Hi, schools keep asking us for a robot that does more than drive. I'd like a small four-wheeled teaching robot with an arm, which pupils pin together from a beam kit, program, take apart and rebuild. It must fit the beams they already own: 4.85 mm holes at an 8 mm pitch, 7.8 mm thick. Thumbs and one small screwdriver have to be enough. We'd sell about 20,000 a year at a middle price. Schools buy class sets, so cost matters, but it mustn't feel like a throwaway toy.

It works on tables and classroom floors and gets over a 5 mm cable. It should do at least 0.3 m/s, turn on the spot, run for 1.5 hours and recharge overnight from a USB-C charger. The arm lifts 50 g from the table to at least 80 mm, carries it and lowers it under its own power. A pupil may put the load in the gripper. Keep the arm's end below 0.25 m/s because of fingers, and let it survive a 5 N push there. The robot should notice a wall 2 m away and a small thing right in front of it. It needs a screen, a few keys, sound and an obvious stop key. Children will plug cables into the wrong sockets, and that mustn't break anything. Leaving out the arm's reach to the front, stay within 220 mm long, 180 wide and 220 high, and under 850 g.

We mould our own plastics and buy motors and electronic parts. The toolroom builds two-part moulds with straight slides and nothing cleverer. The assembly bench is set up for one size of screw, so please stick to one.

## Design

**What the brief asks in numbers**

- Driving: robot and load weigh about 0.81 kg, or 8 N. A side can't push harder than its tyres grip. With a friction coefficient of 1, that is 4 N × 26 mm = 0.10 N m a side, also when turning on the spot.
- Lifting: with the gripper swung forward, the load hangs 149 mm from the shoulder. 0.05 × 9.81 × 0.149 = 0.073 N m. Arm and gripper, estimated at 35 g and 110 mm out, add 0.038, so the shoulder needs 0.11 N m.
- Abuse: 5 N at the fingertips, 154 mm out, is 0.77 N m backward through the shoulder's gears.

**1. One motor a side, and no steering**

A steered axle needs a linkage and its own drive, and can't turn on the spot. Four wheel motors would do it, but two more modules of about 70 g, less some 35 g of gears saved, bring 760 g to about 865 g, over the limit. So one motor drives both wheels of a side, and the robot turns by running its sides at different speeds. The price is tyre scrub and inexact turns.

**2. A gear train hidden in the wall**

Each side has an inner wall 32 mm from the middle, a layer of gears at 40 and an outer wall at 48. Three idlers of 36 teeth and two pinions of 12, module 1, stand 24 mm apart, which is three grid steps. The end idlers turn the wheel gears. These lie 24 mm further and 8 mm lower, a distance of 25.3 mm; 36 and 14 teeth give 25.0, and profile shift gives the rest. Both wheels turn the same way.

Bearing holes for both rows are moulded in one axle frame. With two separate beams, the play of their pins would open the mesh. Acetal gears run against nylon idlers.

A drive module is 55.4 mm long and the inner walls stand 56.2 mm apart, so the two modules lie one behind the other.

**3. One gear system for three motors**

Every module uses planetary stages of 6:1, module 0.5, in a drum 28 mm across.

- Wheels: two stages and the side gears make 36 × 14/12 = 42. 6,400 rpm becomes 152 rpm, or 0.41 m/s on 52 mm tyres. At 0.57 A, (0.57 − 0.07) × 10.6 mN m × 42 × 0.67 = 0.15 N m a side, against 0.10.
- Shoulder: three stages make 216. At 0.11 A, 0.09 × 11 mN m × 216 × 0.7 = 0.15 N m, against 0.11.

A push of 0.77 N m puts 0.77/6/3/2 mm = 21 N on a tooth of the shoulder's last sun. In acetal, 21 × 0.98 mm over 0.24 mm³ is about 86 MPa, more than it bears. That sun and its three planets are therefore hardened steel; apart from the motors' brass pinions, the other gears stay plastic. The acetal ring round them has thicker teeth: 21 × 0.78 mm over 0.67 mm³ is about 24 MPa, which it bears.

**4. Power only at the shoulder**

Motors at wrist and gripper would be convenient. Two 40 g modules at the wrist, 118 mm out, add 0.093 N m and bring the shoulder to 0.20, over its rating. A pupil may load the gripper, so wrist, fingers and neck are set by hand and held by squeezed rubber washers. At a finger, 28 N × 0.8 × 3.1 mm = 0.07 N m, which presses on the load with about 2 N. The load asks about 0.03 N m of the wrist. A hard push slips these hinges as far as their stops.

The upper arm is two cranked beams with spacers between them. With the shoulder 47° forward and the gripper upright, the wrist is 62.5 mm above the table and the tips 62.1 mm below the wrist, so they reach the table.

**5. Beams and pins**

Beams are ABS on the 8 mm grid, 7.8 mm thick, which leaves 0.2 mm between neighbours. Acetal pins have a shank of 4.75 mm with two ridges reaching 4.9. Only the ridges grip the 4.85 mm hole, so the tube springs oval under a thumb. Split ends snap into counterbores and ramp out again when pulled.

**6. Controller, sensors and cables**

The controller stands upright behind the arm and leans back 6° to show its screen and five keys. The middle key is red. It disables the motor bridges, and the program then keeps them off. Two relays on the power board short the motors while their bridges are off, and so brake them. The pack holds 7.4 V × 1.5 Ah = 11.1 Wh and lies in a closed sleeve with 1.6 mm to swell, behind a screwed door.

An ultrasonic ranger sits in the head, and an infrared pair in the nose covers the space right in front.

All outside leads have six cores and plugs with the same keyed nose. Motor, supply and signal cores have fixed places, the three motor ports are alike, and every motor has its own resettable fuse. The speaker uses signal cores, which no motor port drives. Two leads to the front run under the middle of the deck, away from the gears.

**Making**

- Beams, frames, cases, rims and fingers: injection moulded ABS, mostly drafted 0.6°. Cross holes come from straight slides. A kit piece runs in several colours from one mould.
- Pins, most axles, carriers and ring gears: moulded acetal. Planets and idlers: moulded nylon. Knuckle axles: glass-filled nylon.
- Four steel gear pieces: metal injection moulded, then hardened to 45 HRC.
- Tyres: moulded TPE, stripped off the core. Washers: moulded EPDM.
- Lenses and screen pane: polished polycarbonate mouldings.
- Seven circuit boards: reflow soldered; parts with legs are soldered afterwards.
- Bought: motors, display, pack, speaker, transducers, switches, relays, sockets, leads, foam pads, magnets and 25 screws of one size, 2.2 × 6.5.

**Assembly and service**

1. The bench closes the three motor modules, the controller, the head and the nose sensor.
2. Pupils pin each drive module to its inner wall and tie the walls together with cross members.
3. They add deck, pedestal, nose and bumper.
4. On each side they fit axles and gears, close the outer wall and snap on the wheels. The shoulder module goes in before the right wall closes.
5. The arm slides on the splined shoulder and takes one screw.
6. Controller, neck and head follow, then the cables.

The pack comes out after four screws, and a motor module opens with two.

**Check against the brief**

| Target | Verdict |
|---|---|
| 220 × 180 × 220 mm | Met: 196 long, 160 wide with the shoulder's cable loop, 199 high with the head tipped |
| 850 g | Met by estimate: 760 g; to be weighed |
| Fits existing beams | Met for pitch, holes and thickness; other makers' pins to be tested, as some counterbores are only 5.8 mm wide |
| Thumbs and one screwdriver | Missed for a hinge's pin, which lets go only at about 100 N, more than a pupil's fingers can pull; the rest to be tested, as the longest pin needs an estimated 40 N, a wheel 13 N and a finger's knuckle 12 N |
| 0.3 m/s | 0.41 m/s running free; to be tested, as it holds while a motor draws under about 0.5 A |
| Turn on the spot | Met on torque |
| 5 mm cable | To be tested: the lowest skirt beam is 6.3 mm up, less what the hollow tyres yield |
| 1.5 hours | Met by calculation with a new pack: 11.1 Wh / 6.4 W = 1.7 h, with 0.4 W for the relays' coils. 1.5 h takes 9.6 Wh, so a pack worn below 86% misses it and has to be replaced |
| Overnight charge | Met by calculation: 5 V × 0.6 A gives 3 W, so four to five hours |
| 50 g lifted 80 mm | Met on torque; the tips rise about 100 mm with the arm's root nearly upright. Grip to be tested |
| Arm below 0.25 m/s | Met at 0.16 m/s relative to the robot, only while the controller holds it to 60°/s. With its plug in a wheel's port, 6,000 rpm / 216 would give 0.45 m/s. The shoulder's encoder board therefore swaps its two signals, so that they count backward there. The program stops a motor that starts backward after three counts of the 12 in a turn, when the tips have moved 154 mm × 1.57 / 216 = 1.1 mm. This and the speed with a load going down are to be tested; the speed with the lead unplugged is still open |
| 5 N push | Shoulder gears met by calculation; a sideways push and the finger stops to be tested |
| Wall at 2 m, object in front | To be tested, once an arm position clear of both sensors is worked out |
| Screen, keys, sound, stop key | Met for screen, keys and sound; the stop key is only 1.6 mm wider than the others, so it is moulded in red; whether pupils find it obvious is to be tested |
| Wrong plugging | Provided for; to be tested |
| One screw size, straight slides | Met |
| Programmed by pupils | Not shown: the USB-C socket feeds only the charger, and the model has no other data link yet. Data lines or a radio must be added |
| Taken apart and rebuilt | Missed at the hinges until their pins let go by hand; for the rest, how long pins, holes and washers keep their grip is to be tested |
| Middle price | Not costed: moulds, bought parts and assembly at 20,000 a year have to be added up before release, and the buyer has to name a limit |

**Weak spots**

- The raised arm stands in the ranger's view and returns its own echo. Readings are best taken with the arm lowered, but at the table the gripper stands about 60 mm in front of the nose sensor; a position clear of both has to be worked out. To hear the wall past a raised arm, the head's board must ignore the first 1.5 ms, which leaves the nearest 0.26 m to the nose sensor; this isn't in the model yet.
- The shoulder has no brake of its own, so the arm can sink when power goes off or the stop key is pressed. The relays that short the motors slow it down. Without friction, 0.11 N m / 216 drives 0.046 A through the winding's 25 Ω. That takes 1.14 V, or 104 rad/s at the motor, and the tips sink at 104/216 × 0.154 m = 0.07 m/s; to be tested. With its lead unplugged, the arm sinks unbraked. That stays open: its speed has to be worked out, and above 0.25 m/s the shoulder's own board needs a relay that shorts the motor.
- The shoulder may travel 60° forward, but a hanging gripper meets the table at about 47°. The program therefore stops there.
- The gripper tilts with the arm.
- The barbs of wheels and knuckles sit in narrow recesses, where square backs would need tweezers. On the wheels their backs are therefore sloped at 70° to the axle: two prongs press with about 1 N each, so with friction of 0.2 a wheel lets go at about 13 N, while the pins' 50° would free it at 4 N, half the robot's weight. A knuckle's prongs are of stiffer glass-filled nylon and press with about 2 N each, so their 60° lets go at about 12 N. Both are to be tested, as more friction holds them much harder.
- The hinge pins need a gentler slope than their 70°, one that yields to a pupil's fingers but still holds the washers' 28 N and a 5 N push at a fingertip. It has to be worked out and tested. The model doesn't have it yet, and can't be released without it.
- The modules aren't sealed against dust or water.

design.py (build123d, millimetres) builds the pieces and their assembly, and ends with product, the parts list, where each made piece names the folder of its shop programs. Its other words: bodies: what moves as one, the first standing still; joins: how the copies of a body hold; joints: a tree, each at 0 in the pose drawn; couples: gears, screws, belts and cables; rolls: how it runs on the floor; cables: drawn only; order: each copy with the way it comes from, and how far; show: about six seconds of the product at work; along: threaded on before the wire is fixed; yearly: how many are made in a year; spec: the ratings, loads, sizes and flows of such a product; drives: what moves each axis; tools: tool points with their payload. Part 1 of 4:

FILE: design.py
"""Four-wheeled teaching robot with an arm, pinned together from a kit of moulded beams. x is the robot's left, the nose points to -y."""
import math
from collections import defaultdict
from functools import cache

from build123d import *


# ---- The kit's standard: 8 mm pin-and-beam system
PITCH = 8
THICK, WIDE = 7.8, 7.4  # a beam along and across its holes
HOLE, CBORE, CBORE_DEEP, HOLE_LEAD = 4.85, 6.2, 0.8, 0.3
SIDE_HOLE = 4.83  # the second row of holes, whose core pins shut on those of the first
GRID_CBORE, GRID_CBORE_DEEP = 5.8, 0.7  # smaller where two rows of holes cross
POCKET_BASE, POCKET_EDGE, POCKET_TIP = 2.6, 2.55, 0.75  # the triangular cored pockets between holes
POCKET_DEEP, GRID_POCKET_DEEP, GRID_CORNER = 2.6, 1.2, 1.5
DRAFT, SHUT_OFF = 0.6, 3.5  # degrees: of walls, and of a window's edges, where core and cavity shut on each other
COVE = 0.9  # the radius inside a shell, where its walls meet: about half a wall
PIN_D, PIN_BORE = 4.9, 2.8  # friction pins: over their two ridges, tight in every hole
PIN_SHANK_D, PIN_RIDGE = 4.75, 0.8  # beside the ridges the shank is clear of the hole, so that it springs oval and goes in under a thumb
PIN_LIP_D, PIN_LIP, PIN_SLOT, PIN_SLOT_LONG = 5.48, 0.7, 2, 6.4
PIN_SPRING, PIN_RAMP, HINGE_RAMP = 0.33, 50, 70  # each prong bends in so far; the back of its lip stands at this angle to the axis
PIN_HEAD_D, PIN_HEAD, PIN_COLLAR = 5.7, 0.65, 1.4
GATE_FLAT = {"pin": 0.35, "button": 0.4, "carrier": 0.6}  # sinks the gate's vestige in a rim that runs close to another piece
SOCKET_WINDOW = 1.2  # where a pin's lip snaps in the end of a beam
FREE_EYE, WASHER_D, WASHER_FREE, LAP_GAP, NECK_GAP = 5.1, 7.4, 2, 1.4, 1.7  # hand-set hinges: a rubber washer is squeezed between the laps
HINGE_STEP, HINGE_TIP = 0.4, 4.5  # a hinge's pin and its last hole are this much smaller over this length, so that the lip clears the free eye
AXLE_DIMPLE, AXLE_CORE, AXLE_FLANGE_D, AXLE_FLANGE = 2.6, 6, 5.55, 0.7
PRONG_D, PRONG_HOLE, PRONG_SLOT, BARB_LONG = 3.75, 3.85, 1.5, 1.7  # the barbed tip of an axle
WHEEL_RAMP, KNUCKLE_RAMP = 70, 60  # the backs of the barbs stand at these angles to the axis, so that a pull frees them
AXLE_D, AXLE_WEB, AXLE_GRIP = 4.65, 1.8, 0.04  # 4.78 in the standard, less for running clearance
CROSS_GRIP, CROSS_PLAY = 0.03, 0.04  # a cross hole grips two opposite tips of its axle, and clears the other two and the flanks
SCREW_D, SCREW_LONG, SCREW_HEAD_D, SCREW_HEAD, SCREW_PILOT, SCREW_CLEAR = 2.2, 6.5, 4.2, 1.83, 1.7, 2.4  # thread-forming screw 2.2 x 6.5
CABLE_D = 3

# ---- Chassis: heights of the rows of holes, and the layers of beams from the middle out
TYRE_D, TYRE_WIDE = 52, 20
Z_AXLE = TYRE_D / 2
Z_BUMPER, Z_IDLER, Z_RAIL, Z_CROSS, Z_DECK, Z_TOP, Z_BRACE, Z_SEAT = (Z_AXLE + k * PITCH for k in (-1, 1, 2, 3, 4, 5, 6, 7))
X_SEAT, X_POST, X_INNER, X_GEAR, X_OUTER, X_SKIRT = (k * PITCH for k in range(2, 8))
WHEELBASE, TRACK = 144, 134
Y_AXLE = WHEELBASE / 2
Y_NOSE, Y_FOOT, Y_BUMPER, Y_TAIL, Y_TIE = -56, -80, -88, 80, 64
Y_CROSS = (-40, 0, 40, -48)  # cross members under the deck
BUMPER_PROUD = 1.5
# The inner and the outer axle frame: the ends of their lower rows, and where a pin enters from above; their tops are hidden
FRAME_ROWS = {X_INNER: [(Y_FOOT, Y_AXLE)], X_OUTER: [(-Y_AXLE, -3 * PITCH), (3 * PITCH, Y_AXLE)]}
FRAME_PINS = {X_INNER: (-32, -16, 8, 32), X_OUTER: (-32, 32)}
FRAME_END, FRAME_CORE, Y_RED_BEAM = 56, 3, -64

# ---- Wheels
RIM_D, RIM_SEAT_D, RIM_FLANGE, RIM_WALL, RIM_DISH, RIM_WEB = 37, 34.6, 1.2, 1.6, 4, 2
RIM_WINDOWS, HUB_D, HUB_RING_D, HUB_IN, HUB_GRIP = 6, 7.6, 10.4, 11, 8
TREAD_BLOCKS, TREAD_DEEP, TREAD_GAP, TREAD_RIB, TYRE_WALL, TYRE_SHOULDER, TYRE_GRIP = 22, 1.9, 2.9, 1.4, 2, 2.2, 0.8
COLLAR_LONG = 3.6

# ---- Side gears: three idlers and two pinions lie a row above the axles, out of sight behind the rails
SIDE_MODULE, SIDE_FACE = 1, 7
IDLER, PINION, WHEEL_GEAR = (36, -0.15), (12, 0.15), (14, 0.45)  # teeth and profile shift
Y_IDLERS = [k * SIDE_MODULE * (IDLER[0] + PINION[0]) // 2 for k in range(-2, 3)]
Y_DRIVE = {1: Y_IDLERS[3], -1: Y_IDLERS[1]}  # each motor is longer than half the width, so they lie one behind the other

# ---- Motor modules: output face at z = 0, inside
DRUM_D, DRUM_BORE, DRUM_WALL, DRUM_BACK, DRUM_JOINT = 28, 24.6, 2.2, 1.6, 3.7
MODULE, SUN_TEETH, PLANET_TEETH, RING_TEETH, SUN_SHIFT = 0.5, 8, 16, 40, 0.35
STAGE_RATIO = 1 + RING_TEETH // SUN_TEETH
PLANET_ORBIT = MODULE * (SUN_TEETH + PLANET_TEETH) / 2
PLANET_ANGLES = (0, 120, 240)
STAGE, PLANET_FACE, CARRIER_PLATE, CARRIER_D, PEG_D, PEG_RUN, RUN = 4, 2.6, 1.1, 17, 3.2, 0.1, 0.2
ARM_STAGES, DRIVE_STAGES = 3, 2
OUTPUT_HUB_D = {ARM_STAGES: 12, DRIVE_STAGES: 9}
OUTPUT_PLATE_D, OUTPUT_PLATE, OUTPUT_FLOAT = 22.4, 2, 0.15  # the output's flange runs between the end wall and the first ring, and takes the tilt
DRUM_FACE = DRUM_WALL + OUTPUT_PLATE + OUTPUT_FLOAT
OUTPUT_Z = -DRUM_FACE + OUTPUT_FLOAT / 2
SHANK_D, SHANK_CORE, SPLINES, SPLINE_WIDE = 7.6, 6.4, 6, 2  # the shoulder's output, on which the arm is screwed
ROOT_BOSS_D, ROOT_GAP, CAP_D, CAP_HIGH, CAP_FLOOR = 11, 0.3, 8.4, 3.2, 1.2
RING_D, KEY_WIDE, KEY_R, KEY_ANGLES = 24.4, 2, 11.5, (90, 210, 330)
ARM_CAN, DRIVE_CAN = (24.4, 24.4, 8.8), (24.2, 18.3, 30.8)  # can motors 300 (flat) and 280: across, across flats, long
MOTOR_BOSS = {ARM_CAN: (6, 1.2), DRIVE_CAN: (8, 2)}  # their front bosses: across, high
SHAFT_D, REAR_BOSS_HIGH, MOTOR_PEG_X, MOTOR_PEG_D, TAG_X, TAG_D = 2, 1.75, 8.5, 1.4, 8, 1
MOTOR_PLATE, MOTOR_SPIGOT, CRADLE_LONG = 1, 1.2, 3
ENCODER_D, ENCODER_THICK, ENCODER_GAP, MAGNET_D, MAGNET_LONG, MAGNET_GAP, HALL_R = 23.6, 1, 2, 8, 2, 0.3, 5.4
ENCODER_ROOM, ENCODER_RIBS = {ARM_STAGES: 2.6, DRIVE_STAGES: 6.6}, (-35, 35, 180)
LUG_R, LUG_D, LUG_LONG, LUG_EAR = 16.3, 5, 6.5, 2
LUG_ANGLES = {ARM_STAGES: (50, 230), DRIVE_STAGES: (10, 190)}
MOUNT_EARS = [(-2 * PITCH, -PITCH), (2 * PITCH, -PITCH)]
LEAD_ANGLE, LEAD_R, LEAD_MOUTH = {ARM_STAGES: 117, DRIVE_STAGES: 0}, 7.7, 11.4  # the shoulder's socket stands in the drum's end; a wheel motor's lies behind its side

# ---- Arm: y and z of its holes
X_ARM = -X_INNER
ROOT_LEAN, LEG_LEAN, CROWN_LEAN, CROWN_RISE, FOREARM_DROP, GRIPPER_LEAN = 6, 45, 20, 18, 25, 24
ROOT_PITCHES, LEG_PITCHES, FOREARM_PITCHES, ROOT_MARK = 5, 8, 4, 0.7


def toward(start, length, angle):
    return (start[0] + length * math.cos(math.radians(angle)), start[1] + length * math.sin(math.radians(angle)))


SHOULDER = (-36, 78)
ROOT = [toward(SHOULDER, k * PITCH, 90 + ROOT_LEAN) for k in range(ROOT_PITCHES + 1)]
LEG = [toward(ROOT[-1], k * PITCH, 90 + LEG_LEAN) for k in range(LEG_PITCHES + 1)]
CROWN = [toward(toward(LEG[-1], PITCH, 90 - CROWN_LEAN), k * PITCH, 180 - CROWN_RISE) for k in range(3)]
UPPER_ROW = [toward(CROWN[-1], k * PITCH, 180 + FOREARM_DROP) for k in range(FOREARM_PITCHES + 1)]
LOWER_ROW = [toward(toward(p, PITCH / 2, 180 + FOREARM_DROP), PITCH, 270 + FOREARM_DROP) for p in UPPER_ROW]
WRIST = LOWER_ROW[-1]
FOOT_HOLES = [(k * PITCH, Z_DECK - SHOULDER[1]) for k in (-1.5, -0.5, 0.5, 1.5)]

# ---- Gripper: across, and down from the wrist
PALM_DOWN, PIVOT_DOWN, STOP_DOWN, FINGER_X, FINGER_BEND = 17, 25.5, 31, 20, 20
WRIST_RANGE, SHOULDER_RANGE = [-46, 54], [-20, 60]
FINGER_SHUT, FINGER_OPEN, KNUCKLE_TOE, FINGER_KNEE, FINGER_BLADE, FINGER_BACK = 6.8, 30, 3.4, 10, 2.75, 1.6
FINGER_SHOULDER = KNUCKLE_TOE * math.cos(math.radians(FINGER_OPEN)) + THICK / 2 * math.sin(math.radians(FINGER_OPEN))
STOP_BAR_D, SOCKET_DEEP, PALM_POCKET = 7.4, 4.2, 6

# ---- Controller: v backward and w upward from the lowest hole of its front uprights; it leans back
CASE_LEAN, CASE_ORIGIN = 6, (0, 0, Z_SEAT + PITCH)
CASE_X, PANEL_X, CASE_WALL, CASE_FRONT, CASE_BACK, CASE_TOP, CASE_CORNER = 28, 35.5, 2, -4, 58, 60, 3
ROOM_CORNER = 1.6  # of the rooms inside the halves
V_REAR_BEAM, V_PORTS = 44, 52
PANEL_V, PANEL_TOP, PANEL_SEAMS = (4, 40), 52, (4, 30)
BEZEL_WIDE, BEZEL_DEEP, BEZEL_CORNER, BEZEL_EDGE = 72, 8, 3, 1.8
FRAME_SIZE, SCREEN_SIZE, SCREEN_W, FRAME_THICK = (52, 35), (38, 23), 30, 1.2
DISPLAY_SIZE = (42, 28, 2.6)  # 1.8 inch colour module
BUTTON_D, MIDDLE_BUTTON_D, BUTTON_PITCH, BUTTON_W = 6, 7.6, 8.5, 5.5
SWITCH_WIDE, SWITCH_BODY, SWITCH_HIGH, SWITCH_PLUNGER, SWITCH_LEGS, SWITCH_SPAN, SWITCH_TRAVEL = 6, 3.5, 4.3, 3.5, 4.5, 9, 0.25
BUTTON_FLANGE = 0.7
BUTTON_PLAY = 0.25  # so that no tolerance holds a key down
GRILLE_AT, GRILLE_PITCH, GRILLE_HOLE, SPEAKER_D, SPEAKER_HIGH = (21, 16), 3.2, 1.8, 23, 4
BLOCK_AT, BLOCK_SIZE, BLOCK_HIGH, BLOCK_PORT = (19, 39), 16, 4.5, (19, 42.3)
PANEL_DIMPLES = [(13, 49.3), (20, 49.3), (27, 49.3)]
PORTS_LEFT = [(V_REAR_BEAM, 3 * PITCH), (V_PORTS, PITCH + 1), (V_PORTS, 6 * PITCH)]  # the lowest port is raised by 1 to clear the floor
PORTS_RIGHT = [(V_REAR_BEAM, 4 * PITCH), (V_PORTS, 5 * PITCH), (V_PORTS, 6 * PITCH)]
USB_W, POWER_SWITCH_W, RIBBON_W = 10.4, 34, 47.5
SLIDER_BODY, SLIDER_KNOB, SLIDER_LONG, SLIDER_TRAVEL = (11.6, 5.6, 5.4), 3, 7, 3  # the power switch; its knob stands out of the rear wall
RELAY_SIZE, RELAY_X, RELAY_W = (10, 6, 5.65), 8, 20  # on the front of the power board, behind the battery's sleeve
USB_PLUG, USB_RECESS = (6.8, 12.6), 1.1  # room for the largest USB type C plug
PORT_HOLE, PLUG_NOSE_D, PLUG_D, PLUG_BODY, PLUG_TAIL, PLUG_IN = 4.9, 4.6, 6.4, 9, 5, 5
SHORT_PLUG_BODY, SHORT_PLUG_TAIL = 4, 3
SOCKET_SIZE, LEG_D, LEG_LONG, LEG_HOLE = (7, 6.4, 7), 0.6, 2.2, 0.8  # round six-pole board socket: wide, high, long
SOCKET_LEGS = [(x, -SOCKET_SIZE[1] / 2, z) for z in (-4.7, -2.3) for x in (-2, 0, 2)]  # contacts 1 to 6 of the lying socket
SOCKET_PADS = [(x, y, -SOCKET_SIZE[2]) for y in (-1.6, 1.6) for x in (-2, 0, 2)]  # and of the upright one
X_SOCKET = CASE_X - CASE_WALL - 0.1
CASE_PINS = {s: {"front": [(0, 0), (0, 6 * PITCH)], "top": [(12, 7 * PITCH), (28, 7 * PITCH)], "rear": [(V_REAR_BEAM, k * PITCH) for k in rear], "lug": [(V_PORTS, 7 * PITCH)]} for s, rear in ((1, (7, 6, 1)), (-1, (7, 6)))}
REAR_BEAM_FOOT = {1: PITCH, -1: 4 * PITCH}  # the right one ends above the USB socket
CASE_PIN_LONG = THICK + CASE_WALL + 0.85
Y_CASE_PINS = (16, 48)  # pins from the pedestal into the floor
BEZEL_SCREWS_W, CASE_SCREWS = (2 * PITCH, 5 * PITCH), [(53.4, 22), (36, 54.6)]
BATTERY_SIZE, BATTERY_AT, BATTERY_ROOM = (16.4, 34, 52), (26.4, 23.5), (1.6, 0.6)  # two 803450 cells, with room to swell by a tenth
PACK_PAD, PACK_PAD_W, SLEEVE_FLOOR = (14, 9, 2), 12, 1.8  # foam at both ends of the pack, as squeezed
WELL_AT, WELL_SIZE, WELL_DEEP, WELL_WALL = (10.8, 27), (6.4, 20), 8, 1.6  # the pack's plug lies in a well behind the door
PACK_SOCKET, PACK_MOUTH, PACK_PLUG, PACK_PLUG_IN, PACK_PITCH = (5.8, 10, 9), 2.2, (4.2, 8), 5.5, 2.5
PACK_PADS = (7.2, 7.8)  # x and w of the first of its three leads on the power board
DOOR_THICK, DOOR_SCREWS = 1.6, [(10.4, 10), (10.4, 44), (33, 3), (33, 45)]
BATTERY_END = DOOR_THICK - PANEL_X + PACK_PAD[2] + BATTERY_SIZE[2]
BOARD_THICK, MAIN_BOARD, MAIN_BOARD_W, MAIN_BOARD_V = 1.6, (42.4, 56), 27.4, -4.4
MAIN_BOARD_SCREWS = [(s * x, w) for s in (-1, 1) for x, w in ((17, 51), (12.8, 13))]
POWER_BOARD, POWER_BOARD_W, POWER_BOARD_V = (51.6, 49.4), 29.2, 48
SLOT_RIB, SLOT_DEEP, SLOT_LEAD, SLOT_W = 1.4, 2, 0.8, (16.6, 52.3)  # the ribs that hold the power board's edges

# ---- Neck and head
Y_NECK, Z_NECK, NECK_PITCH, NECK_THICK, NECK_LUG, NECK_SWING = 13, 153.2, 6.2, 5.8, 3.8, 20
HEAD_SIZE, HEAD_CORNER, HEAD_DEEP, HEAD_WALL, Y_HEAD = (50, 25), 3.5, 23, 1.8, 0
Z_NOD = Z_NECK + 2 * NECK_PITCH
HEAD_LUG_DROP = 4
Z_HEAD = Z_NOD + HEAD_LUG_DROP + HEAD_SIZE[1] / 2
HEAD_SCREWS = [(x, y) for x in (-21.2, 21.2) for y in (-8.8, 8.8)]
HEAD_SEAMS, HEAD_SIDE_HOLES, HEAD_LEAD = (7.6, 15.4), (3.8, 19.2), (-16.4, -1.8)
HEAD_SIDE_DEEP = HEAD_WALL + COVE + 0.5  # the side holes run through wall and cove
FACE_PLATE, GOGGLE_D, GOGGLE_HIGH, EYE_X, EYE_D, EYE_BORE, EYE_PROUD = 3.5, 20.8, 9.5, 12, 15.6, 10.4, 2.4
TRANSDUCER_D, TRANSDUCER_HIGH, HEAD_BOARD, HEAD_BOARD_TAB = 10, 7, (37, 19), (40.4, 11)
HEAD_WELL_D, HEAD_WELL_WALL = 7, 1.2  # the head's plug is sunk in a well, and reaches the board through a tube
HEAD_PLUG_SEAT = BOARD_THICK + SOCKET_SIZE[2] + CASE_WALL + PITCH

# ---- Nose sensor
Z_EYE, LENS_X, LENS_D, NOSE_SIZE, NOSE_FRONT, NOSE_BACK, NOSE_WALL = 41, 8, 6.4, (28, 12), 9, 10.4, 1.4
NOSE_BOARD = 9


# =====================================================================================================================
# Features that many pieces share. Every moulded piece is pulled along its own Z.
def lean(depth):
    return abs(depth) * math.tan(math.radians(DRAFT))


def drafted(outline, z0, z1, angle=DRAFT):
    """The outline at z0, narrowing by the draft toward z1."""
    with BuildPart() as p:
        extrude(outline, amount=abs(z1 - z0))
        draft(p.faces().sort_by(Axis.Z)[1:-1], Plane.XY, angle)
        if z1 < z0:
            mirror(about=Plane.XY, mode=Mode.REPLACE)
    return p.part.moved(Location((0, 0, z0)))


def coved(body, radius=COVE, end=-1):
    """The body with the edges of its top rounded, or with end = 0 those of its bottom."""
    with BuildPart() as p:
        add(body)
        fillet(p.faces().sort_by(Axis.Z)[end].edges(), radius)
    return p.part


def turned(*profile):
    """A round body about Z from (radius, z) corners."""
    with BuildPart() as p:
        with BuildSketch(Plane.XZ):
            Polygon(*profile, align=None)
        revolve(axis=Axis.Z)
    return p.part


def post(d, z0, z1, at=(0, 0)):
    """A round boss or core pin, d across at z0, narrowing by the draft toward z1."""
    return turned((0, z0), (d / 2, z0), (d / 2 - lean(z1 - z0), z1), (0, z1)).moved(Location((*at, 0)))


def disc(d, z0, z1, at=(0, 0)):
    return turned((0, z0), (d / 2, z0), (d / 2, z1), (0, z1)).moved(Location((*at, 0)))


def pilot(z0, z1, at=(0, 0)):
    """The hole in which a screw forms its thread, its mouth at z0."""
    return post(SCREW_PILOT + lean(z1 - z0), z0, z1, at)


def oblong(wide, high, corner=0, at=(0, 0), angle=0):
    with BuildSketch() as s:
        with Locations(at):
            RectangleRounded(wide, high, corner, angle) if corner else Rectangle(wide, high, angle)
    return s.sketch


def slab(outline, z0, z1):
    with BuildPart() as p:
        extrude(outline, amount=abs(z1 - z0))
    return p.part.moved(Location((0, 0, min(z0, z1))))


def gate_flat(d, deep, z0, z1, angle=0):
    """What a flat takes off a rim that is d across, on the side toward this angle."""
    return slab(oblong(2 * deep, d, at=toward((0, 0), d / 2, angle), angle=angle), z0, z1)


def bearing(a, b):
    return math.degrees(math.atan2(b[1] - a[1], b[0] - a[0]))


def between(a, b):
    return ((a[0] + b[0]) / 2, (a[1] + b[1]) / 2)


def stadium(a, b, wide):
    with BuildSketch() as s:
        with Locations(between(a, b)):
            SlotCenterToCenter(math.dist(a, b), wide, bearing(a, b)) if a != b else Circle(wide / 2)
    return s.sketch


def both_ways(outline, thick=THICK, angle=DRAFT):
    """A body that is widest in the parting plane z = 0."""
    with BuildPart() as p:
        add(drafted(outline, 0, thick / 2, angle))
        mirror(about=Plane.XY)
    return p.part


@cache
def pin_hole(cbore=CBORE, deep=CBORE_DEEP, thick=THICK):
    """The kit's hole with a counterbore and a lead-in at each end."""
    floor = thick / 2 - deep
    half = [(HOLE / 2, floor - HOLE_LEAD), (HOLE / 2 + HOLE_LEAD / 4, floor), (cbore / 2 - 0.05, floor), (cbore / 2, thick / 2), (0, thick / 2)]
    return turned(*[(r, -z) for r, z in reversed(half)], *half)


@cache
def side_hole(across=THICK, d=SIDE_HOLE):
    """The kit's hole across the pull, along Y."""
    half = [(d / 2, across / 2 - GRID_CBORE_DEEP), (GRID_CBORE / 2, across / 2 - GRID_CBORE_DEEP), (GRID_CBORE / 2, across / 2 + 0.1), (0, across / 2 + 0.1)]
    return turned(*[(r, -z) for r, z in reversed(half)], *half).moved(Rotation(90, 0, 0))


@cache
def eye(last, thick=THICK):
    """The straight hole in which a hinge's pin sits fast. The last one takes its tip."""
    return side_hole(thick, HOLE - HINGE_STEP if last else SIDE_HOLE).moved(Rotation(-90, 0, 0))


@cache
def pockets(deep):
    """The four pockets between two holes."""
    with BuildSketch() as s:
        Polygon((0, POCKET_TIP), (POCKET_BASE / 2, POCKET_EDGE), (-POCKET_BASE / 2, POCKET_EDGE), align=None)
    with BuildPart() as p:
        with PolarLocations(0, 2):
            add(drafted(s.sketch, THICK / 2, THICK / 2 - deep))
        mirror(about=Plane.XY)
    return p.part


def gaps(*rows):
    """The places half way between the neighbouring holes of each row."""
    return [Location((*between(a, b), 0), (0, 0, bearing(a, b))) for row in rows for a, b in zip(row, row[1:])]


def stations(count):
    return [(k * PITCH, 0) for k in range(count)]


@cache
def cross(grip=0.0, across=None):
    """The cross axle's section; with grip, that of the hole which holds it."""
    with BuildSketch() as s:
        Rectangle(2 * AXLE_D, AXLE_WEB - grip)
        Rectangle(AXLE_WEB - grip, 2 * AXLE_D)
        Circle((across or AXLE_D - grip) / 2, mode=Mode.INTERSECT)
    return s.sketch


@cache
def cross_socket():
    """The section of a hole that takes a cross axle by hand: it grips the tips along X."""
    with BuildSketch() as s:
        for angle, across in ((0, AXLE_D - CROSS_GRIP), (90, AXLE_D + CROSS_PLAY)):
            with BuildSketch(mode=Mode.PRIVATE) as arm:
                Rectangle(2 * AXLE_D, AXLE_WEB + CROSS_PLAY, rotation=angle)
                Circle(across / 2, mode=Mode.INTERSECT)
            add(arm.sketch)
    return s.sketch


def cross_hole(z0, z1):
    return slab(cross_socket(), z0, z1)


def splined(play=0.0):
    """The section of the shoulder's shank; with play, that of its hole."""
    with BuildSketch() as s:
        for k in range(SPLINES // 2):
            Rectangle(2 * SHANK_D, SPLINE_WIDE + play, rotation=ROOT_LEAN + k * 360 / SPLINES)
        Circle((SHANK_D + play) / 2, mode=Mode.INTERSECT)
        Circle((SHANK_CORE + play) / 2)
    return s.sketch


@cache
def toothed(module, teeth, shift=0.0, addendum=0.85, dedendum=1.25, backlash=0.1):
    """A 20 degree involute wheel with a tooth on +X; each flank is the arc through three points of the involute."""
    pressure = math.radians(20)
    base, tip, root = module * teeth / 2 * math.cos(pressure), module * (teeth / 2 + shift + addendum), module * (teeth / 2 + shift - dedendum)
    start, involute = max(base, root), lambda a: math.tan(a) - a
    half = lambda r: math.degrees((math.pi / 2 + 2 * shift * math.tan(pressure) - backlash) / teeth + involute(pressure) - involute(math.acos(min(1, base / r))))
    point = lambda r, a: toward((0, 0), r, a)
    with BuildLine() as tooth:
        for side in (-1, 1):
            ThreePointArc(*[point(r, side * half(r)) for r in (start, (start + tip) / 2, tip)])
            if root < start:
                Line(point(root, side * half(start)), point(start, side * half(start)))
        Line(point(tip, -half(tip)), point(tip, half(tip)))
        Line(point(root, half(start)), point(root, 360 / teeth - half(start)))
    with BuildSketch() as s:
        make_face([edge.rotate(Axis.Z, 360 * k / teeth) for k in range(teeth) for edge in tooth.edges()])
    return s.sketch


# =====================================================================================================================
# Beams: the first hole at the origin, the row along X
@cache
def make_beam(count):
    row = stations(count)
    with BuildPart() as p:
        add(both_ways(stadium(row[0], row[-1], WIDE)))
        with Locations(*row):
            add(pin_hole(), mode=Mode.SUBTRACT)
        if count > 1:
            with Locations(*gaps(row)):
                add(pockets(POCKET_DEEP), mode=Mode.SUBTRACT)
    return p.part


@cache
def make_bush():
    with BuildPart() as p:
        add(both_ways(stadium((0, 0), (0, 0), THICK)))
        add(pin_hole(GRID_CBORE, GRID_CBORE_DEEP), mode=Mode.SUBTRACT)
    return p.part


@cache
def make_grid_beam(count):
    """Holes from both sides at every station."""
    row = stations(count)
    with BuildPart() as p:
        add(both_ways(oblong(row[-1][0] + THICK, THICK, GRID_CORNER, between(row[0], row[-1]))))
        with Locations(*row):
            add(pin_hole(GRID_CBORE, GRID_CBORE_DEEP), mode=Mode.SUBTRACT)
            add(side_hole(), mode=Mode.SUBTRACT)
        with Locations(*gaps(row)):
            add(pockets(GRID_POCKET_DEEP), mode=Mode.SUBTRACT)
    return p.part


@cache
def make_socket_beam(count):
    """A grid beam that takes a pin in each end; the pin's lip snaps into a window."""
    row = stations(count)
    with BuildPart() as p:
        add(both_ways(oblong(row[-1][0] + THICK, THICK, GRID_CORNER / 2, between(row[0], row[-1]))))
        with Locations(*row):
            add(pin_hole(GRID_CBORE, GRID_CBORE_DEEP), mode=Mode.SUBTRACT)
        with Locations(*row[1:-1]):
            add(side_hole(), mode=Mode.SUBTRACT)
        with Locations(row[0], row[-1]):
            Cylinder(SIDE_HOLE / 2, THICK, rotation=(0, 90, 0), mode=Mode.SUBTRACT)
        window = THICK / 2 - GRID_CBORE_DEEP + SOCKET_WINDOW / 2
        for x in (window, row[-1][0] - window):
            add([drafted(oblong(SOCKET_WINDOW, GRID_CBORE, at=(x, 0)), side * THICK / 2, 0) for side in (-1, 1)], mode=Mode.SUBTRACT)
        with Locations(*gaps(row[1:-1])):
            add(pockets(GRID_POCKET_DEEP), mode=Mode.SUBTRACT)
    return p.part


def frame_rows(x):
    """The rows of an axle frame's holes in the robot's y and z; the first is the upper one."""
    return [[(y, z) for y in range(int(y0), int(y1) + 1, PITCH)] for z, ends in ((Z_IDLER, [(-FRAME_END, FRAME_END)]), (Z_AXLE, FRAME_ROWS[x])) for y0, y1 in ends]


@cache
def make_axle_frame(x):
    """Two rows in one piece carry all seven axles of a side in plain holes. A pin from above snaps into a window between the rows."""
    upper, *lower = rows = frame_rows(x)
    doubled = [y for row in lower for y, _ in row[:-1] if -FRAME_END <= y < FRAME_END]
    with BuildSketch() as outline:
        for row in rows:
            add(oblong(row[-1][0] - row[0][0] + THICK, THICK, at=between(row[0], row[-1])))
        for row in lower:
            first, last = max(row[0][0], -FRAME_END), min(row[-1][0], FRAME_END)
            add(oblong(last - first + THICK, PITCH, at=between((first, Z_AXLE), (last, Z_IDLER))))
        fillet(outline.vertices(), GRID_CORNER / 2)
    with BuildPart() as p:
        add(both_ways(outline.sketch))
        with Locations(*[at for row in rows for at in row]):
            add(pin_hole(GRID_CBORE, GRID_CBORE_DEEP), mode=Mode.SUBTRACT)
        with Locations(*gaps(*rows)):
            add(pockets(GRID_POCKET_DEEP), mode=Mode.SUBTRACT)
        with Locations(*[(y + PITCH / 2, Z_AXLE + PITCH / 2) for y in doubled if not {y, y + PITCH} & set(FRAME_PINS[x])]):
            add([post(FRAME_CORE, side * THICK / 2, side) for side in (-1, 1)], mode=Mode.SUBTRACT)
        with Locations(*[(y, Z_IDLER) for y in FRAME_PINS[x]]):
            add(split(side_hole(), Plane.ZX, mode=Mode.PRIVATE), mode=Mode.SUBTRACT)
            Cylinder(SIDE_HOLE / 2, THICK, rotation=(90, 0, 0), mode=Mode.SUBTRACT)
            window = oblong(GRID_CBORE, SOCKET_WINDOW, at=(0, GRID_CBORE_DEEP - (THICK + SOCKET_WINDOW) / 2))
            add([drafted(window, side * THICK / 2, 0) for side in (-1, 1)], mode=Mode.SUBTRACT)
        if x == X_INNER:
            with Locations((Y_RED_BEAM, Z_AXLE)):
                add(side_hole(), mode=Mode.SUBTRACT)
    return p.part


@cache
def make_strut(count):
    """Round ends, and holes from both sides between them."""
    row = stations(count)
    with BuildPart() as p:
        add(both_ways(stadium(row[0], row[-1], THICK)))
        with Locations(*row):
            add(pin_hole(GRID_CBORE, GRID_CBORE_DEEP), mode=Mode.SUBTRACT)
        with Locations(*row[1:-1]):
            add(side_hole(), mode=Mode.SUBTRACT)
        with Locations(*gaps(row)):
            add(pockets(GRID_POCKET_DEEP), mode=Mode.SUBTRACT)
    return p.part


@cache
def make_lap_beam(count):
    """Thinned to a lap at its first hole, which turns on the wrist's pin."""
    row = stations(count)
    with BuildPart() as p:
        add(both_ways(stadium(row[0], row[-1], THICK)))
        add(disc(FREE_EYE, -THICK, THICK), mode=Mode.SUBTRACT)
        with Locations(*row[1:]):
            add(pin_hole(GRID_CBORE, GRID_CBORE_DEEP), mode=Mode.SUBTRACT)
        with Locations(row[1]):
            add(side_hole(), mode=Mode.SUBTRACT)
        with Locations(*gaps(row[1:])):
            add(pockets(GRID_POCKET_DEEP), mode=Mode.SUBTRACT)
        add(drafted(oblong(PITCH + 0.4, 2 * PITCH), THICK / 2, -LAP_GAP / 2), mode=Mode.SUBTRACT)
    return p.part


@cache
def make_bumper():
    """Nine stations: five open ones on a raised middle, and a pin hole at each end."""
    row = stations(9)
    middle = between(row[0], row[-1])
    with BuildPart() as p:
        add(both_ways(oblong(row[-1][0] + THICK, THICK, GRID_CORNER, middle)))
        add(drafted(oblong(4 * PITCH + THICK, THICK - 0.2, GRID_CORNER, middle), THICK / 2, THICK / 2 + BUMPER_PROUD))
        with Locations(row[0], row[-1]):
            add(pin_hole(GRID_CBORE, GRID_CBORE_DEEP), mode=Mode.SUBTRACT)
        with Locations(*row[2:-2]):
            add(turned((0, -THICK / 2), (HOLE / 2 + lean(THICK / 2), -THICK / 2), (HOLE / 2, 0), (HOLE / 2 + lean(THICK / 2), THICK / 2), (0, THICK / 2)), mode=Mode.SUBTRACT)
            add(post(GRID_CBORE, THICK / 2 + BUMPER_PROUD, THICK / 2 - 0.1), mode=Mode.SUBTRACT)
            add(side_hole(), mode=Mode.SUBTRACT)
        with Locations(row[1], row[-2]):  # the blank stations are cored from behind
            add(drafted(oblong(PITCH - 1, 4.6, 1), -THICK / 2, THICK / 2 - 2), mode=Mode.SUBTRACT)
        with Locations(*[at * Location((0, 0, BUMPER_PROUD)) for at in gaps(row[2:-2])]):
            add(pockets(GRID_POCKET_DEEP).solids().group_by(Axis.Z)[-1], mode=Mode.SUBTRACT)
    return p.part


# =====================================================================================================================
# Pins and axles, along X from 0
def pin_length(beams):
    return beams * PITCH - (PITCH - THICK)


def pin_lips(end, step=0.0, ramp=PIN_RAMP):
    """A crescent on each prong: bent in, the two make up the hole's circle. The ramp behind lets the pin out at about 30 N, a hinge's at 100 N."""
    crest, rise, inward = (PIN_LIP_D - step) / 2 - PIN_SPRING, (PIN_LIP_D - PIN_D) / 2 + 0.02, -1 if end else 1
    land = PIN_LIP - rise / math.tan(math.radians(ramp))
    with BuildPart() as p:
        for y in (-PIN_SPRING, PIN_SPRING):
            lip = turned((0, 0), (crest - rise - 0.04, 0), (crest, land - 0.06), (crest, land), (crest - rise, PIN_LIP), (0, PIN_LIP))
            add(Plane((end, y, 0), x_dir=(0, -y, 0), z_dir=(inward, 0, 0)) * lip)
    return p.part


def pin_relief(x0, x1):
    """What the shank loses beside its two ridges, which run out on the prongs."""
    with BuildPart() as p:
        with BuildSketch(Plane.YZ.offset(x0)):
            Circle(PIN_HEAD_D / 2)
            Circle(PIN_SHANK_D / 2, mode=Mode.SUBTRACT)
            Rectangle(2 * PIN_D, PIN_RIDGE, mode=Mode.SUBTRACT)
        extrude(amount=x1 - x0)
    return p.part


def pin_body(outline, ends, step=0.0, ramp=PIN_RAMP):
    """Revolves the outside about X, relieves the shank where a beam grips it, gives these ends their lips, bores it, and slots the ends so that they spring."""
    length = outline[-1][0]
    with BuildPart() as p:
        with BuildSketch():
            Polygon((0, 0), *outline, (length, 0), align=None)
        revolve(axis=Axis.X)
        for (x0, r0), (x1, r1) in zip(outline, outline[1:]):
            if r0 == r1 == PIN_D / 2 and x1 - x0 > PITCH / 2:
                add(pin_relief(x0, x1), mode=Mode.SUBTRACT)
        add([pin_lips(x, step, ramp) for x in ends])
        add([post(PIN_BORE + 2 * lean(length / 2), x, length / 2).moved(Rotation(0, 90, 0)) for x in (0, length)], mode=Mode.SUBTRACT)
        with BuildSketch():
            with Locations(*[(x, 0) for x in ends]):
                SlotOverall(2 * min(PIN_SLOT_LONG, length * 0.75), PIN_SLOT)
        extrude(amount=PIN_HEAD_D, both=True, mode=Mode.SUBTRACT)
        if 0 not in ends:  # four nicks in the head
            for angle in (-45, 45):
                Box(0.6, 2 * PIN_HEAD_D, 0.7, rotation=(angle, 0, 0), mode=Mode.SUBTRACT)
    return p.part


def pin_tip(length):
    return [(length - 0.3, PIN_D / 2), (length, PIN_D / 2 - 0.15)]


@cache
def make_pin(beams):
    """Snaps in at both ends; its collar lies between the first two beams."""
    length, collar = pin_length(beams), PITCH - 0.1
    first = [(length - x, r) for x, r in reversed(pin_tip(length))]
    ring = [(collar - PIN_COLLAR / 2, PIN_D / 2), (collar - PIN_COLLAR / 2, PIN_HEAD_D / 2), (collar + PIN_COLLAR / 2, PIN_HEAD_D / 2), (collar + PIN_COLLAR / 2, PIN_D / 2)]
    return pin_body(first + ring + pin_tip(length), (0, length))


PIN_HEAD_OUTLINE = [(0, PIN_HEAD_D / 2), (PIN_HEAD, PIN_HEAD_D / 2), (PIN_HEAD, PIN_D / 2)]


@cache
def make_stop_pin(length):
    """Pushed in from outside up to its head, until the far end snaps."""
    return pin_body(PIN_HEAD_OUTLINE + pin_tip(length), (length,))


@cache
def make_hinge_pin(length):
    """A stop pin with a slimmer tip and a steeper ramp. Between its head and its lips it squeezes the hinge's washers."""
    tip = [(x, r - HINGE_STEP / 2) for x, r in [(length - HINGE_TIP, PIN_D / 2)] + pin_tip(length)]
    return pin_body(PIN_HEAD_OUTLINE + [(length - HINGE_TIP - 0.2, PIN_D / 2)] + tip, (length,), HINGE_STEP, HINGE_RAMP)


@cache
def make_finger_pin(length):
    """The short hinge pin, whose head a finger turns round."""
    with BuildPart() as p:
        add(make_hinge_pin(length))
        add(slab(oblong(2 * PIN_HEAD + 0.2, 2 * GATE_FLAT["pin"], at=(0, PIN_HEAD_D / 2)), -PIN_HEAD_D, PIN_HEAD_D), mode=Mode.SUBTRACT)
    return p.part


def axle_body(outline, crosses, prongs=None, dimple=None):
    """Revolved about X from (x, radius) corners. crosses: the stretches with the kit's cross section. prongs: where the split tip begins. dimple: the ends of a core hole."""
    length, corner = outline[-1][0], AXLE_WEB / 2 + PITCH / 2
    with BuildPart() as p:
        with BuildSketch():
            Polygon((0, 0), *outline, (length, 0), align=None)
        revolve(axis=Axis.X)
        for x0, x1 in crosses:
            with Locations(*[((x0 + x1) / 2, y, z) for y in (-corner, corner) for z in (-corner, corner)]):
                Box(x1 - x0, PITCH, PITCH, mode=Mode.SUBTRACT)
        if prongs:
            with Locations(*[(length, 0, z) for z in (-corner, corner)]):
                Box(2 * (length - prongs), PITCH, PITCH, mode=Mode.SUBTRACT)
            with BuildSketch():
                with Locations((length, 0)):
                    SlotOverall(2 * (length - prongs) - 0.2, PRONG_SLOT)
            extrude(amount=AXLE_WEB, both=True, mode=Mode.SUBTRACT)
        if dimple:
            add(post(AXLE_DIMPLE, *dimple).moved(Rotation(0, 90, 0)), mode=Mode.SUBTRACT)
    return p.part


AXLE_R, AXLE_LEAD = AXLE_D / 2, [(0, AXLE_D / 2 - 0.4), (0.5, AXLE_D / 2)]
X_AXLE, X_FLANGE = X_INNER - WIDE / 2, X_GEAR + THICK / 2  # where an axle begins in the inner rail, and where its flange lies against the gear
AXLE_ROOT = AXLE_LEAD + [(X_FLANGE - X_AXLE + x, r) for x, r in ((0, AXLE_R), (0, AXLE_FLANGE_D / 2), (AXLE_FLANGE, AXLE_FLANGE_D / 2), (AXLE_FLANGE, AXLE_R))]
HUB_CATCH = TYRE_WIDE / 2 - 0.4 - RIM_DISH - 1


def barbed_tip(start, catch, ramp):
    slope = (AXLE_R - PRONG_D / 2) / math.tan(math.radians(ramp))
    return [(start, AXLE_R), (start, PRONG_D / 2), (catch, PRONG_D / 2), (catch + slope, AXLE_R), (catch + 0.4, AXLE_R), (catch + BARB_LONG, PRONG_D / 2 - 0.2)]


@cache
def make_idler_axle():
    """Its flange is shut in between the gear and the outer rail."""
    length = X_OUTER + THICK / 2 - X_AXLE
    return axle_body(AXLE_ROOT + [(length - 0.3, AXLE_R), (length, AXLE_R - 0.3)], [(0, X_FLANGE - X_AXLE)], dimple=(length, length - AXLE_CORE))


@cache
def make_wheel_axle():
    """Shut in like the idler's; round where it carries the torque through the outer rail; its barbs snap behind the rim's hub."""
    hub = TRACK / 2 - HUB_IN - 0.1 - X_AXLE
    return axle_body(AXLE_ROOT + barbed_tip(hub + HUB_GRIP, TRACK / 2 + HUB_CATCH + 0.2 - X_AXLE, WHEEL_RAMP), [(0, X_FLANGE - X_AXLE), (hub, hub + HUB_GRIP)], hub + HUB_GRIP)


@cache
def make_drive_axle():
    """From the motor's socket to the outer rail. Its round journal in the inner rail is shut in between the socket and the pinion."""
    socket, length = PITCH / 2 + 0.1, X_OUTER + WIDE / 2 - X_POST
    return axle_body(AXLE_LEAD + [(length - x, r) for x, r in reversed(AXLE_LEAD)], [(0, socket), (socket + PITCH, length)])


@cache
def make_knuckle_axle():
    """Keys a knuckle on the palm; its barbs snap into the palm's middle pocket."""
    socket, catch = PITCH - 0.2 + SOCKET_DEEP, FINGER_X + THICK / 2 - PALM_POCKET / 2 + 0.2
    return axle_body([(0, PIN_HEAD_D / 2), (PIN_HEAD, PIN_HEAD_D / 2), (PIN_HEAD, AXLE_R)] + barbed_tip(socket, catch, KNUCKLE_RAMP), [(PIN_HEAD, socket)], socket, (0, PIN_HEAD + 0.1))


@cache
def make_collar():
    """A spacer between the outer rail and the wheel."""
    with BuildPart() as p:
        add(both_ways(stadium((0, 0), (0, 0), WIDE), COLLAR_LONG))
        add(disc(HOLE, -COLLAR_LONG, COLLAR_LONG), mode=Mode.SUBTRACT)
    return p.part


@cache
def make_friction_washer():
    """Drawn at its free thickness; the hinge's pin squeezes it between the laps."""
    with BuildPart() as p:
        add(disc(WASHER_D, -WASHER_FREE / 2, WASHER_FREE / 2))
        add(disc(FREE_EYE, -WASHER_FREE, WASHER_FREE), mode=Mode.SUBTRACT)
    return p.part


# =====================================================================================================================
# Wheels and side gears, about Z; +Z is the outside
@cache
def make_side_gear(teeth, shift):
    """A large one has a web and four holes between its hub and its rim."""
    web, rim = 2, SIDE_MODULE * (teeth / 2 - 3.4)
    with BuildPart() as p:
        extrude(toothed(SIDE_MODULE, teeth, shift, addendum=0.9, dedendum=1.15), amount=SIDE_FACE / 2, both=True)
        if rim > WIDE:
            add([post(2 * rim, side * SIDE_FACE / 2, side * web / 2) for side in (-1, 1)], mode=Mode.SUBTRACT)
            with PolarLocations((rim + WIDE / 2) / 2, 4, 45):
                Cylinder(3, SIDE_FACE, mode=Mode.SUBTRACT)
        add(both_ways(stadium((0, 0), (0, 0), WIDE), THICK - 0.2))
        add(cross_hole(-THICK, THICK), mode=Mode.SUBTRACT)
    return p.part


@cache
def make_rim():
    half, seat, inside = TYRE_WIDE / 2 - 0.4, RIM_SEAT_D / 2, RIM_SEAT_D / 2 - RIM_WALL
    face = half - RIM_DISH
    with BuildPart() as p:
        add(turned((seat, -half + RIM_FLANGE), (RIM_D / 2, -half + RIM_FLANGE), (RIM_D / 2 - 0.1, -half), (inside + 0.3, -half), (inside, face - RIM_WEB), (HUB_D / 2 + 0.2, face - RIM_WEB),
                   (HUB_D / 2, -HUB_IN), (0, -HUB_IN), (0, HUB_CATCH), (2.6, HUB_CATCH), (2.7, face + 1.6), (HUB_D / 2, face + 1.6), (HUB_D / 2, face + 0.6), (HUB_RING_D / 2 - 0.9, face + 0.6), (HUB_RING_D / 2 - 0.9, face + 1.2),
                   (HUB_RING_D / 2, face + 1.2), (HUB_RING_D / 2 + 0.4, face), (inside - 0.9, face), (inside, face + 0.9), (inside + 0.3, half - RIM_FLANGE), (inside + 1.2, half), (RIM_D / 2 - 0.1, half),
                   (RIM_D / 2, half - RIM_FLANGE), (seat, half - RIM_FLANGE)))
        with BuildSketch(Plane.XY.offset(face - RIM_WEB)) as windows:
            with PolarLocations(0, RIM_WINDOWS):
                Polygon((6.4, -1.3), (13.8, -4.4), (13.8, 4.4), (6.4, 1.3), align=None)
            fillet(windows.vertices(), 1.4)
        extrude(amount=RIM_WEB, mode=Mode.SUBTRACT)
        with BuildSketch(Plane.XY.offset(face)):  # a raised rib on each spoke
            with PolarLocations(10.2, RIM_WINDOWS, 180 / RIM_WINDOWS):
                Rectangle(10.2, 1.1)
        extrude(amount=0.5)
        add(drafted(cross(AXLE_GRIP - 2 * lean(HUB_GRIP)), -HUB_IN, HUB_GRIP - HUB_IN), mode=Mode.SUBTRACT)
        add(post(PRONG_HOLE + 2 * lean(HUB_CATCH + HUB_IN - HUB_GRIP), HUB_CATCH, HUB_GRIP - HUB_IN), mode=Mode.SUBTRACT)
    return p.part


@cache
def make_tyre():
    """Hollow, with its beads between the rim's flanges; two staggered rows of blocks beside a middle rib."""
    r, half, seat = TYRE_D / 2, TYRE_WIDE / 2, (RIM_SEAT_D - TYRE_GRIP) / 2
    bead, floor = half - 0.4 - RIM_FLANGE, r - TREAD_DEEP - TYRE_WALL
    wall = [(r, TREAD_RIB / 2), (r - 0.9, TREAD_RIB / 2), (r - 0.9, TREAD_RIB / 2 + 0.6), (r - 0.05, TREAD_RIB / 2 + 0.6), (r - 0.4, half - TYRE_SHOULDER), (r - 1.1, half - 0.7), (r - TYRE_SHOULDER, half), (RIM_D / 2 + 1, half), (RIM_D / 2 + 0.1, half - 0.6), (RIM_D / 2 + 0.1, bead),
            (seat, bead), (seat, bead - TYRE_WALL), (RIM_D / 2 + 1.5, half - TYRE_WALL - 0.4), (floor - 1, half - TYRE_WALL - 0.6), (floor, half - TYRE_WALL - 2)]
    with BuildPart() as p:
        add(turned(*wall, *[(x, -z) for x, z in reversed(wall)]))
        for side in (1, -1):
            with PolarLocations(0, TREAD_BLOCKS, 90 / TREAD_BLOCKS * side):
                add(drafted(oblong(2 * TREAD_DEEP, TREAD_GAP, at=(r, 0)), side * half, side * (TREAD_RIB / 2 + 0.3)), mode=Mode.SUBTRACT)
                add(slab(oblong(2 * TREAD_DEEP + 2.4, TREAD_GAP - 0.4, at=(r, 0)), side * half, side * (half - 0.8)), mode=Mode.SUBTRACT)
    return p.part


# =====================================================================================================================
# Motor modules
def stack_end(stages):
    """Where the last ring gear ends and the motor plate begins."""
    return -DRUM_FACE - stages * STAGE


def joint_z(stages):
    """The last ring gear stands out of the case, and pilots the cup."""
    return -DRUM_JOINT - stages * STAGE


def can_end(stages, can):
    return stack_end(stages) - MOTOR_PLATE - can[2]


def encoder_z(stages, can):
    return can_end(stages, can) - ENCODER_GAP


def back_z(stages, can):
    return encoder_z(stages, can) - ENCODER_THICK - ENCODER_ROOM[stages] - DRUM_BACK


def keys(grow=0.0):
    """The ribs that keep the rings and the motor plate from turning."""
    with BuildSketch() as s:
        for angle in KEY_ANGLES:
            add(oblong(2 + 2 * grow, KEY_WIDE + 2 * grow, at=toward((0, 0), KEY_R + 1, angle), angle=angle))
    return s.sketch


def drum_seams(z0, z1):
    with BuildPart() as p:
        for side in (-1, 1):
            add(drafted(oblong(1.6, 0.4 + 2 * lean(z1 - z0), at=(side * (DRUM_D / 2 - 0.2), -3)), z1, z0))
    return p.part

@cache
def make_gear_case(stages):
    """The front of the drum. With three stages it stands on a foot in the deck; with two it hangs on the inner rail by two ears."""
    mouth = joint_z(stages)
    lugs = [toward((0, 0), LUG_R, a) for a in LUG_ANGLES[stages]]
    with BuildPart() as p:
        add(post(DRUM_D, mouth, 0))
        chamfer(p.edges().group_by(Axis.Z)[-1], 0.6)
        add(drum_seams(mouth, 0), mode=Mode.SUBTRACT)
        for lug, angle in zip(lugs, LUG_ANGLES[stages]):
            add(drafted(stadium(toward((0, 0), DRUM_D / 2, angle), lug, LUG_D), mouth, mouth + LUG_LONG))
        if stages == ARM_STAGES:
            middle, rear = Location((0, 0, mouth + THICK / 2)), LUG_ANGLES[stages][0]
            add(drafted(oblong(4.4, 2.4, at=toward((0, 0), DRUM_D / 2 + 1.2, rear), angle=rear), mouth, -0.8))  # the saddle homes on this rib, just beyond the range
            add(drafted(stadium(FOOT_HOLES[0], FOOT_HOLES[-1], THICK), mouth, mouth + THICK))
            for x in (-PITCH, 0, PITCH):
                add(drafted(oblong(2.4, 8, at=(x, -DRUM_D / 2)), mouth, mouth + THICK - 1))
            with Locations(*[middle * Location(at) for at in FOOT_HOLES]):
                add(pin_hole(GRID_CBORE, GRID_CBORE_DEEP), mode=Mode.SUBTRACT)
        else:
            for ear in MOUNT_EARS:
                add(drafted(stadium((ear[0] * 0.7, ear[1] * 0.7), ear, THICK + 0.8), mouth, 0))
                add([post(CBORE, mouth, GRID_CBORE_DEEP - THICK, ear), post(HOLE + 2 * lean(THICK / 2), -THICK, -THICK / 2, ear)], mode=Mode.SUBTRACT)
                add(pin_hole(GRID_CBORE, GRID_CBORE_DEEP).moved(Location((*ear, -THICK / 2))), mode=Mode.SUBTRACT)
        add(post(DRUM_BORE + 2 * lean(mouth + DRUM_FACE), mouth, -DRUM_FACE), mode=Mode.SUBTRACT)
        for key in keys().faces():
            add(drafted(key, -DRUM_FACE, mouth))
        add(post(OUTPUT_PLATE_D + RUN + 2 * lean(OUTPUT_PLATE), -DRUM_FACE, -DRUM_WALL), mode=Mode.SUBTRACT)  # the output's plain bearing: flange and hub
        add(disc(OUTPUT_HUB_D[stages] + RUN, -DRUM_FACE, 0), mode=Mode.SUBTRACT)
        with PolarLocations(9.8, 6, 30):
            add(post(4.2, 0, -1.2), mode=Mode.SUBTRACT)
        for lug in lugs:
            add(pilot(mouth, mouth + LUG_LONG - 1.1, lug), mode=Mode.SUBTRACT)
    return p.part


def cup_port(stages, can):
    """In the cup: the axis of the plug, which goes in through the end of the shoulder's drum and through the side of a wheel motor's."""
    way, board = toward((0, 0), 1, 180 - LEAD_ANGLE[stages]), joint_z(stages) - encoder_z(stages, can) + ENCODER_THICK
    if stages == ARM_STAGES:
        return Plane((LEAD_R * way[0], LEAD_R * way[1], board), x_dir=(way[1], -way[0], 0), z_dir=(0, 0, 1))
    return Plane((0, 0, board + SOCKET_SIZE[1] / 2), z_dir=(*way, 0))


@cache
def make_motor_cup(stages, can):
    """The rear of the drum, its mouth on z = 0. Three ribs press the encoder board, its spacer, the motor and the rings together."""
    deep, board = joint_z(stages) - back_z(stages, can), joint_z(stages) - encoder_z(stages, can) + ENCODER_THICK
    lugs = [toward((0, 0), LUG_R, 180 - a) for a in LUG_ANGLES[stages]]
    with BuildPart() as p:
        add(post(DRUM_D, 0, deep))
        fillet(p.edges().group_by(Axis.Z)[-1], 1.2)
        for lug, angle in zip(lugs, LUG_ANGLES[stages]):
            add(drafted(stadium(toward((0, 0), DRUM_D / 2, 180 - angle), lug, LUG_D), 0, LUG_EAR))
            add(disc(SCREW_CLEAR, 0, LUG_EAR, lug), mode=Mode.SUBTRACT)
        add(coved(post(DRUM_BORE + 2 * lean(joint_z(stages) - can_end(stages, can)), 0, deep - DRUM_BACK)), mode=Mode.SUBTRACT)
        for angle in (180 - LEAD_ANGLE[stages] + a for a in ENCODER_RIBS):
            add(drafted(oblong(2.2, 1.2, at=toward((0, 0), DRUM_BORE / 2 - 0.7, angle), angle=angle), deep - DRUM_BACK, board))
        if stages == ARM_STAGES:
            add(drum_seams(0, deep), mode=Mode.SUBTRACT)
            add(cup_port(stages, can) * slab(oblong(SOCKET_SIZE[0] + 0.3, SOCKET_SIZE[1] + 0.3), 0, deep), mode=Mode.SUBTRACT)
        else:
            add(cup_port(stages, can) * disc(PORT_HOLE, 0, DRUM_D), mode=Mode.SUBTRACT)
            reach, angle = LEAD_MOUTH + RUN / 2, 180 - LEAD_ANGLE[stages]
            add(slab(oblong(reach, SOCKET_SIZE[0] + 2 * RUN, at=toward((0, 0), reach / 2, angle), angle=angle), board, deep - DRUM_BACK), mode=Mode.SUBTRACT)  # the cove clears the socket's corners
    return p.part


def ring_teeth(play=0.0):
    """The hole of the ring gear; with play, what fits into it."""
    return Rotation(0, 0, 180 / RING_TEETH) * toothed(MODULE, RING_TEETH, -SUN_SHIFT, 1.15 - play, 0.4 + play, play - 0.1)


@cache
def make_ring_gear():
    with BuildPart() as p:
        add(disc(RING_D, 0, STAGE))
        extrude(ring_teeth(), amount=STAGE, mode=Mode.SUBTRACT)
        extrude(keys(RUN / 2), amount=STAGE, mode=Mode.SUBTRACT)
    return p.part


@cache
def make_planet():
    with BuildPart() as p:
        extrude(toothed(MODULE, PLANET_TEETH, -SUN_SHIFT, addendum=0.9, dedendum=1.05), amount=PLANET_FACE)
        add(disc(PEG_D + PEG_RUN, 0, PLANET_FACE), mode=Mode.SUBTRACT)
    return p.part


def sun():
    return toothed(MODULE, SUN_TEETH, SUN_SHIFT, addendum=0.8, dedendum=1.15)


def planet_pegs():
    with BuildPart() as p:
        for angle in PLANET_ANGLES:
            add(turned((0, 0), (PEG_D / 2, 0), (PEG_D / 2, -PLANET_FACE + 0.3), (PEG_D / 2 - 0.3, -PLANET_FACE), (0, -PLANET_FACE)).moved(Location((*toward((0, 0), PLANET_ORBIT, angle), 0))))
    return p.part


@cache
def make_sun_carrier():
    """Carries three planets behind, and the next stage's sun in front."""
    with BuildPart() as p:
        add(disc(CARRIER_D, 0, CARRIER_PLATE))
        extrude(sun(), amount=STAGE - 0.1)
        add(planet_pegs())
    return p.part


@cache
def make_output_carrier():
    r, top = OUTPUT_HUB_D[DRIVE_STAGES] / 2, -OUTPUT_Z
    with BuildPart() as p:
        add(turned((0, 0), (OUTPUT_PLATE_D / 2, 0), (OUTPUT_PLATE_D / 2, OUTPUT_PLATE), (r, OUTPUT_PLATE), (r, top - 0.3), (r - 0.3, top), (0, top)))
        add(planet_pegs())
        add(cross_hole(0, top), mode=Mode.SUBTRACT)
    return p.part


@cache
def make_shoulder_carrier():
    """The arm's root sits on its splined shank, and is screwed against its hub."""
    hub = ROOT_GAP - OUTPUT_Z
    top = hub + THICK - 0.2
    with BuildPart() as p:
        add(disc(OUTPUT_PLATE_D, 0, OUTPUT_PLATE))
        add(gate_flat(OUTPUT_PLATE_D, GATE_FLAT["carrier"], 0, OUTPUT_PLATE, 180), mode=Mode.SUBTRACT)
        add(disc(OUTPUT_HUB_D[ARM_STAGES], OUTPUT_PLATE, hub))
        add(slab(splined(), hub, top))
        add(turned((SHANK_CORE / 2, top), (SHANK_D / 2 + 0.1, top - 0.7), (SHANK_D / 2 + 0.1, top)), mode=Mode.SUBTRACT)
        add(planet_pegs())
        add(turned((0, 0), (SHANK_CORE / 2, 0), (SHANK_CORE / 2 - 0.1, OUTPUT_PLATE - 0.5), (SCREW_D / 2, hub - 0.6), (0, hub - 0.6)), mode=Mode.SUBTRACT)
        add(pilot(top, top - 5.8), mode=Mode.SUBTRACT)
    return p.part


@cache
def make_shoulder_cap():
    """The red ring at the arm's root, under the head of the shoulder's screw."""
    r, well = CAP_D / 2, SCREW_HEAD_D / 2 + 0.2
    with BuildPart() as p:
        add(turned((SCREW_CLEAR / 2, 0), (r, 0), (r - 0.05, CAP_HIGH - 0.5), (r - 0.5, CAP_HIGH), (well + 0.4, CAP_HIGH), (well, CAP_HIGH - 0.4), (well, CAP_FLOOR), (SCREW_CLEAR / 2, CAP_FLOOR)))
    return p.part


@cache
def make_motor_plate(can):
    """Its toothed spigot centres and keys it in the last ring. It centres the motor by its boss, and holds a round one by two pegs, a flatted one in a cradle."""
    with BuildPart() as p:
        add(disc(RING_D, 0, MOTOR_PLATE))
        add(slab(ring_teeth(0.1), MOTOR_PLATE, MOTOR_PLATE + MOTOR_SPIGOT))
        add(disc(MOTOR_BOSS[can][0] + 0.1, 0, MOTOR_PLATE + MOTOR_SPIGOT), mode=Mode.SUBTRACT)
        for side in (-1, 1):
            if can[1] < can[0]:
                add(drafted(oblong(10, 1.6, at=(0, side * (can[1] / 2 + 0.85))), 0, -CRADLE_LONG))
            else:
                add(disc(MOTOR_PEG_D, 0, -1.5, (side * MOTOR_PEG_X, 0)))
    return p.part


@cache
def make_motor_can(can):
    """Bought. Its front face on z = 0; behind, its rear bearing and two solder pins. The M2 holes of size 300 are drawn at their core."""
    boss, high = MOTOR_BOSS[can]
    with BuildPart() as p:
        with BuildSketch():
            Circle(can[0] / 2)
            if can[1] < can[0]:
                Rectangle(can[0], can[1], mode=Mode.INTERSECT)
        extrude(amount=-can[2])
        add(disc(boss, -can[2] - REAR_BOSS_HIGH, high))
        add(disc(SHAFT_D + 0.05, -can[2] - REAR_BOSS_HIGH, high), mode=Mode.SUBTRACT)
        for side in (-1, 1):
            add(disc(TAG_D, -can[2], -can[2] - ENCODER_GAP - ENCODER_THICK - 0.8, (side * TAG_X, 0)))
            if can[1] == can[0]:
                add(disc(MOTOR_PEG_D + RUN, 0, -2, (side * MOTOR_PEG_X, 0)), mode=Mode.SUBTRACT)
    return p.part
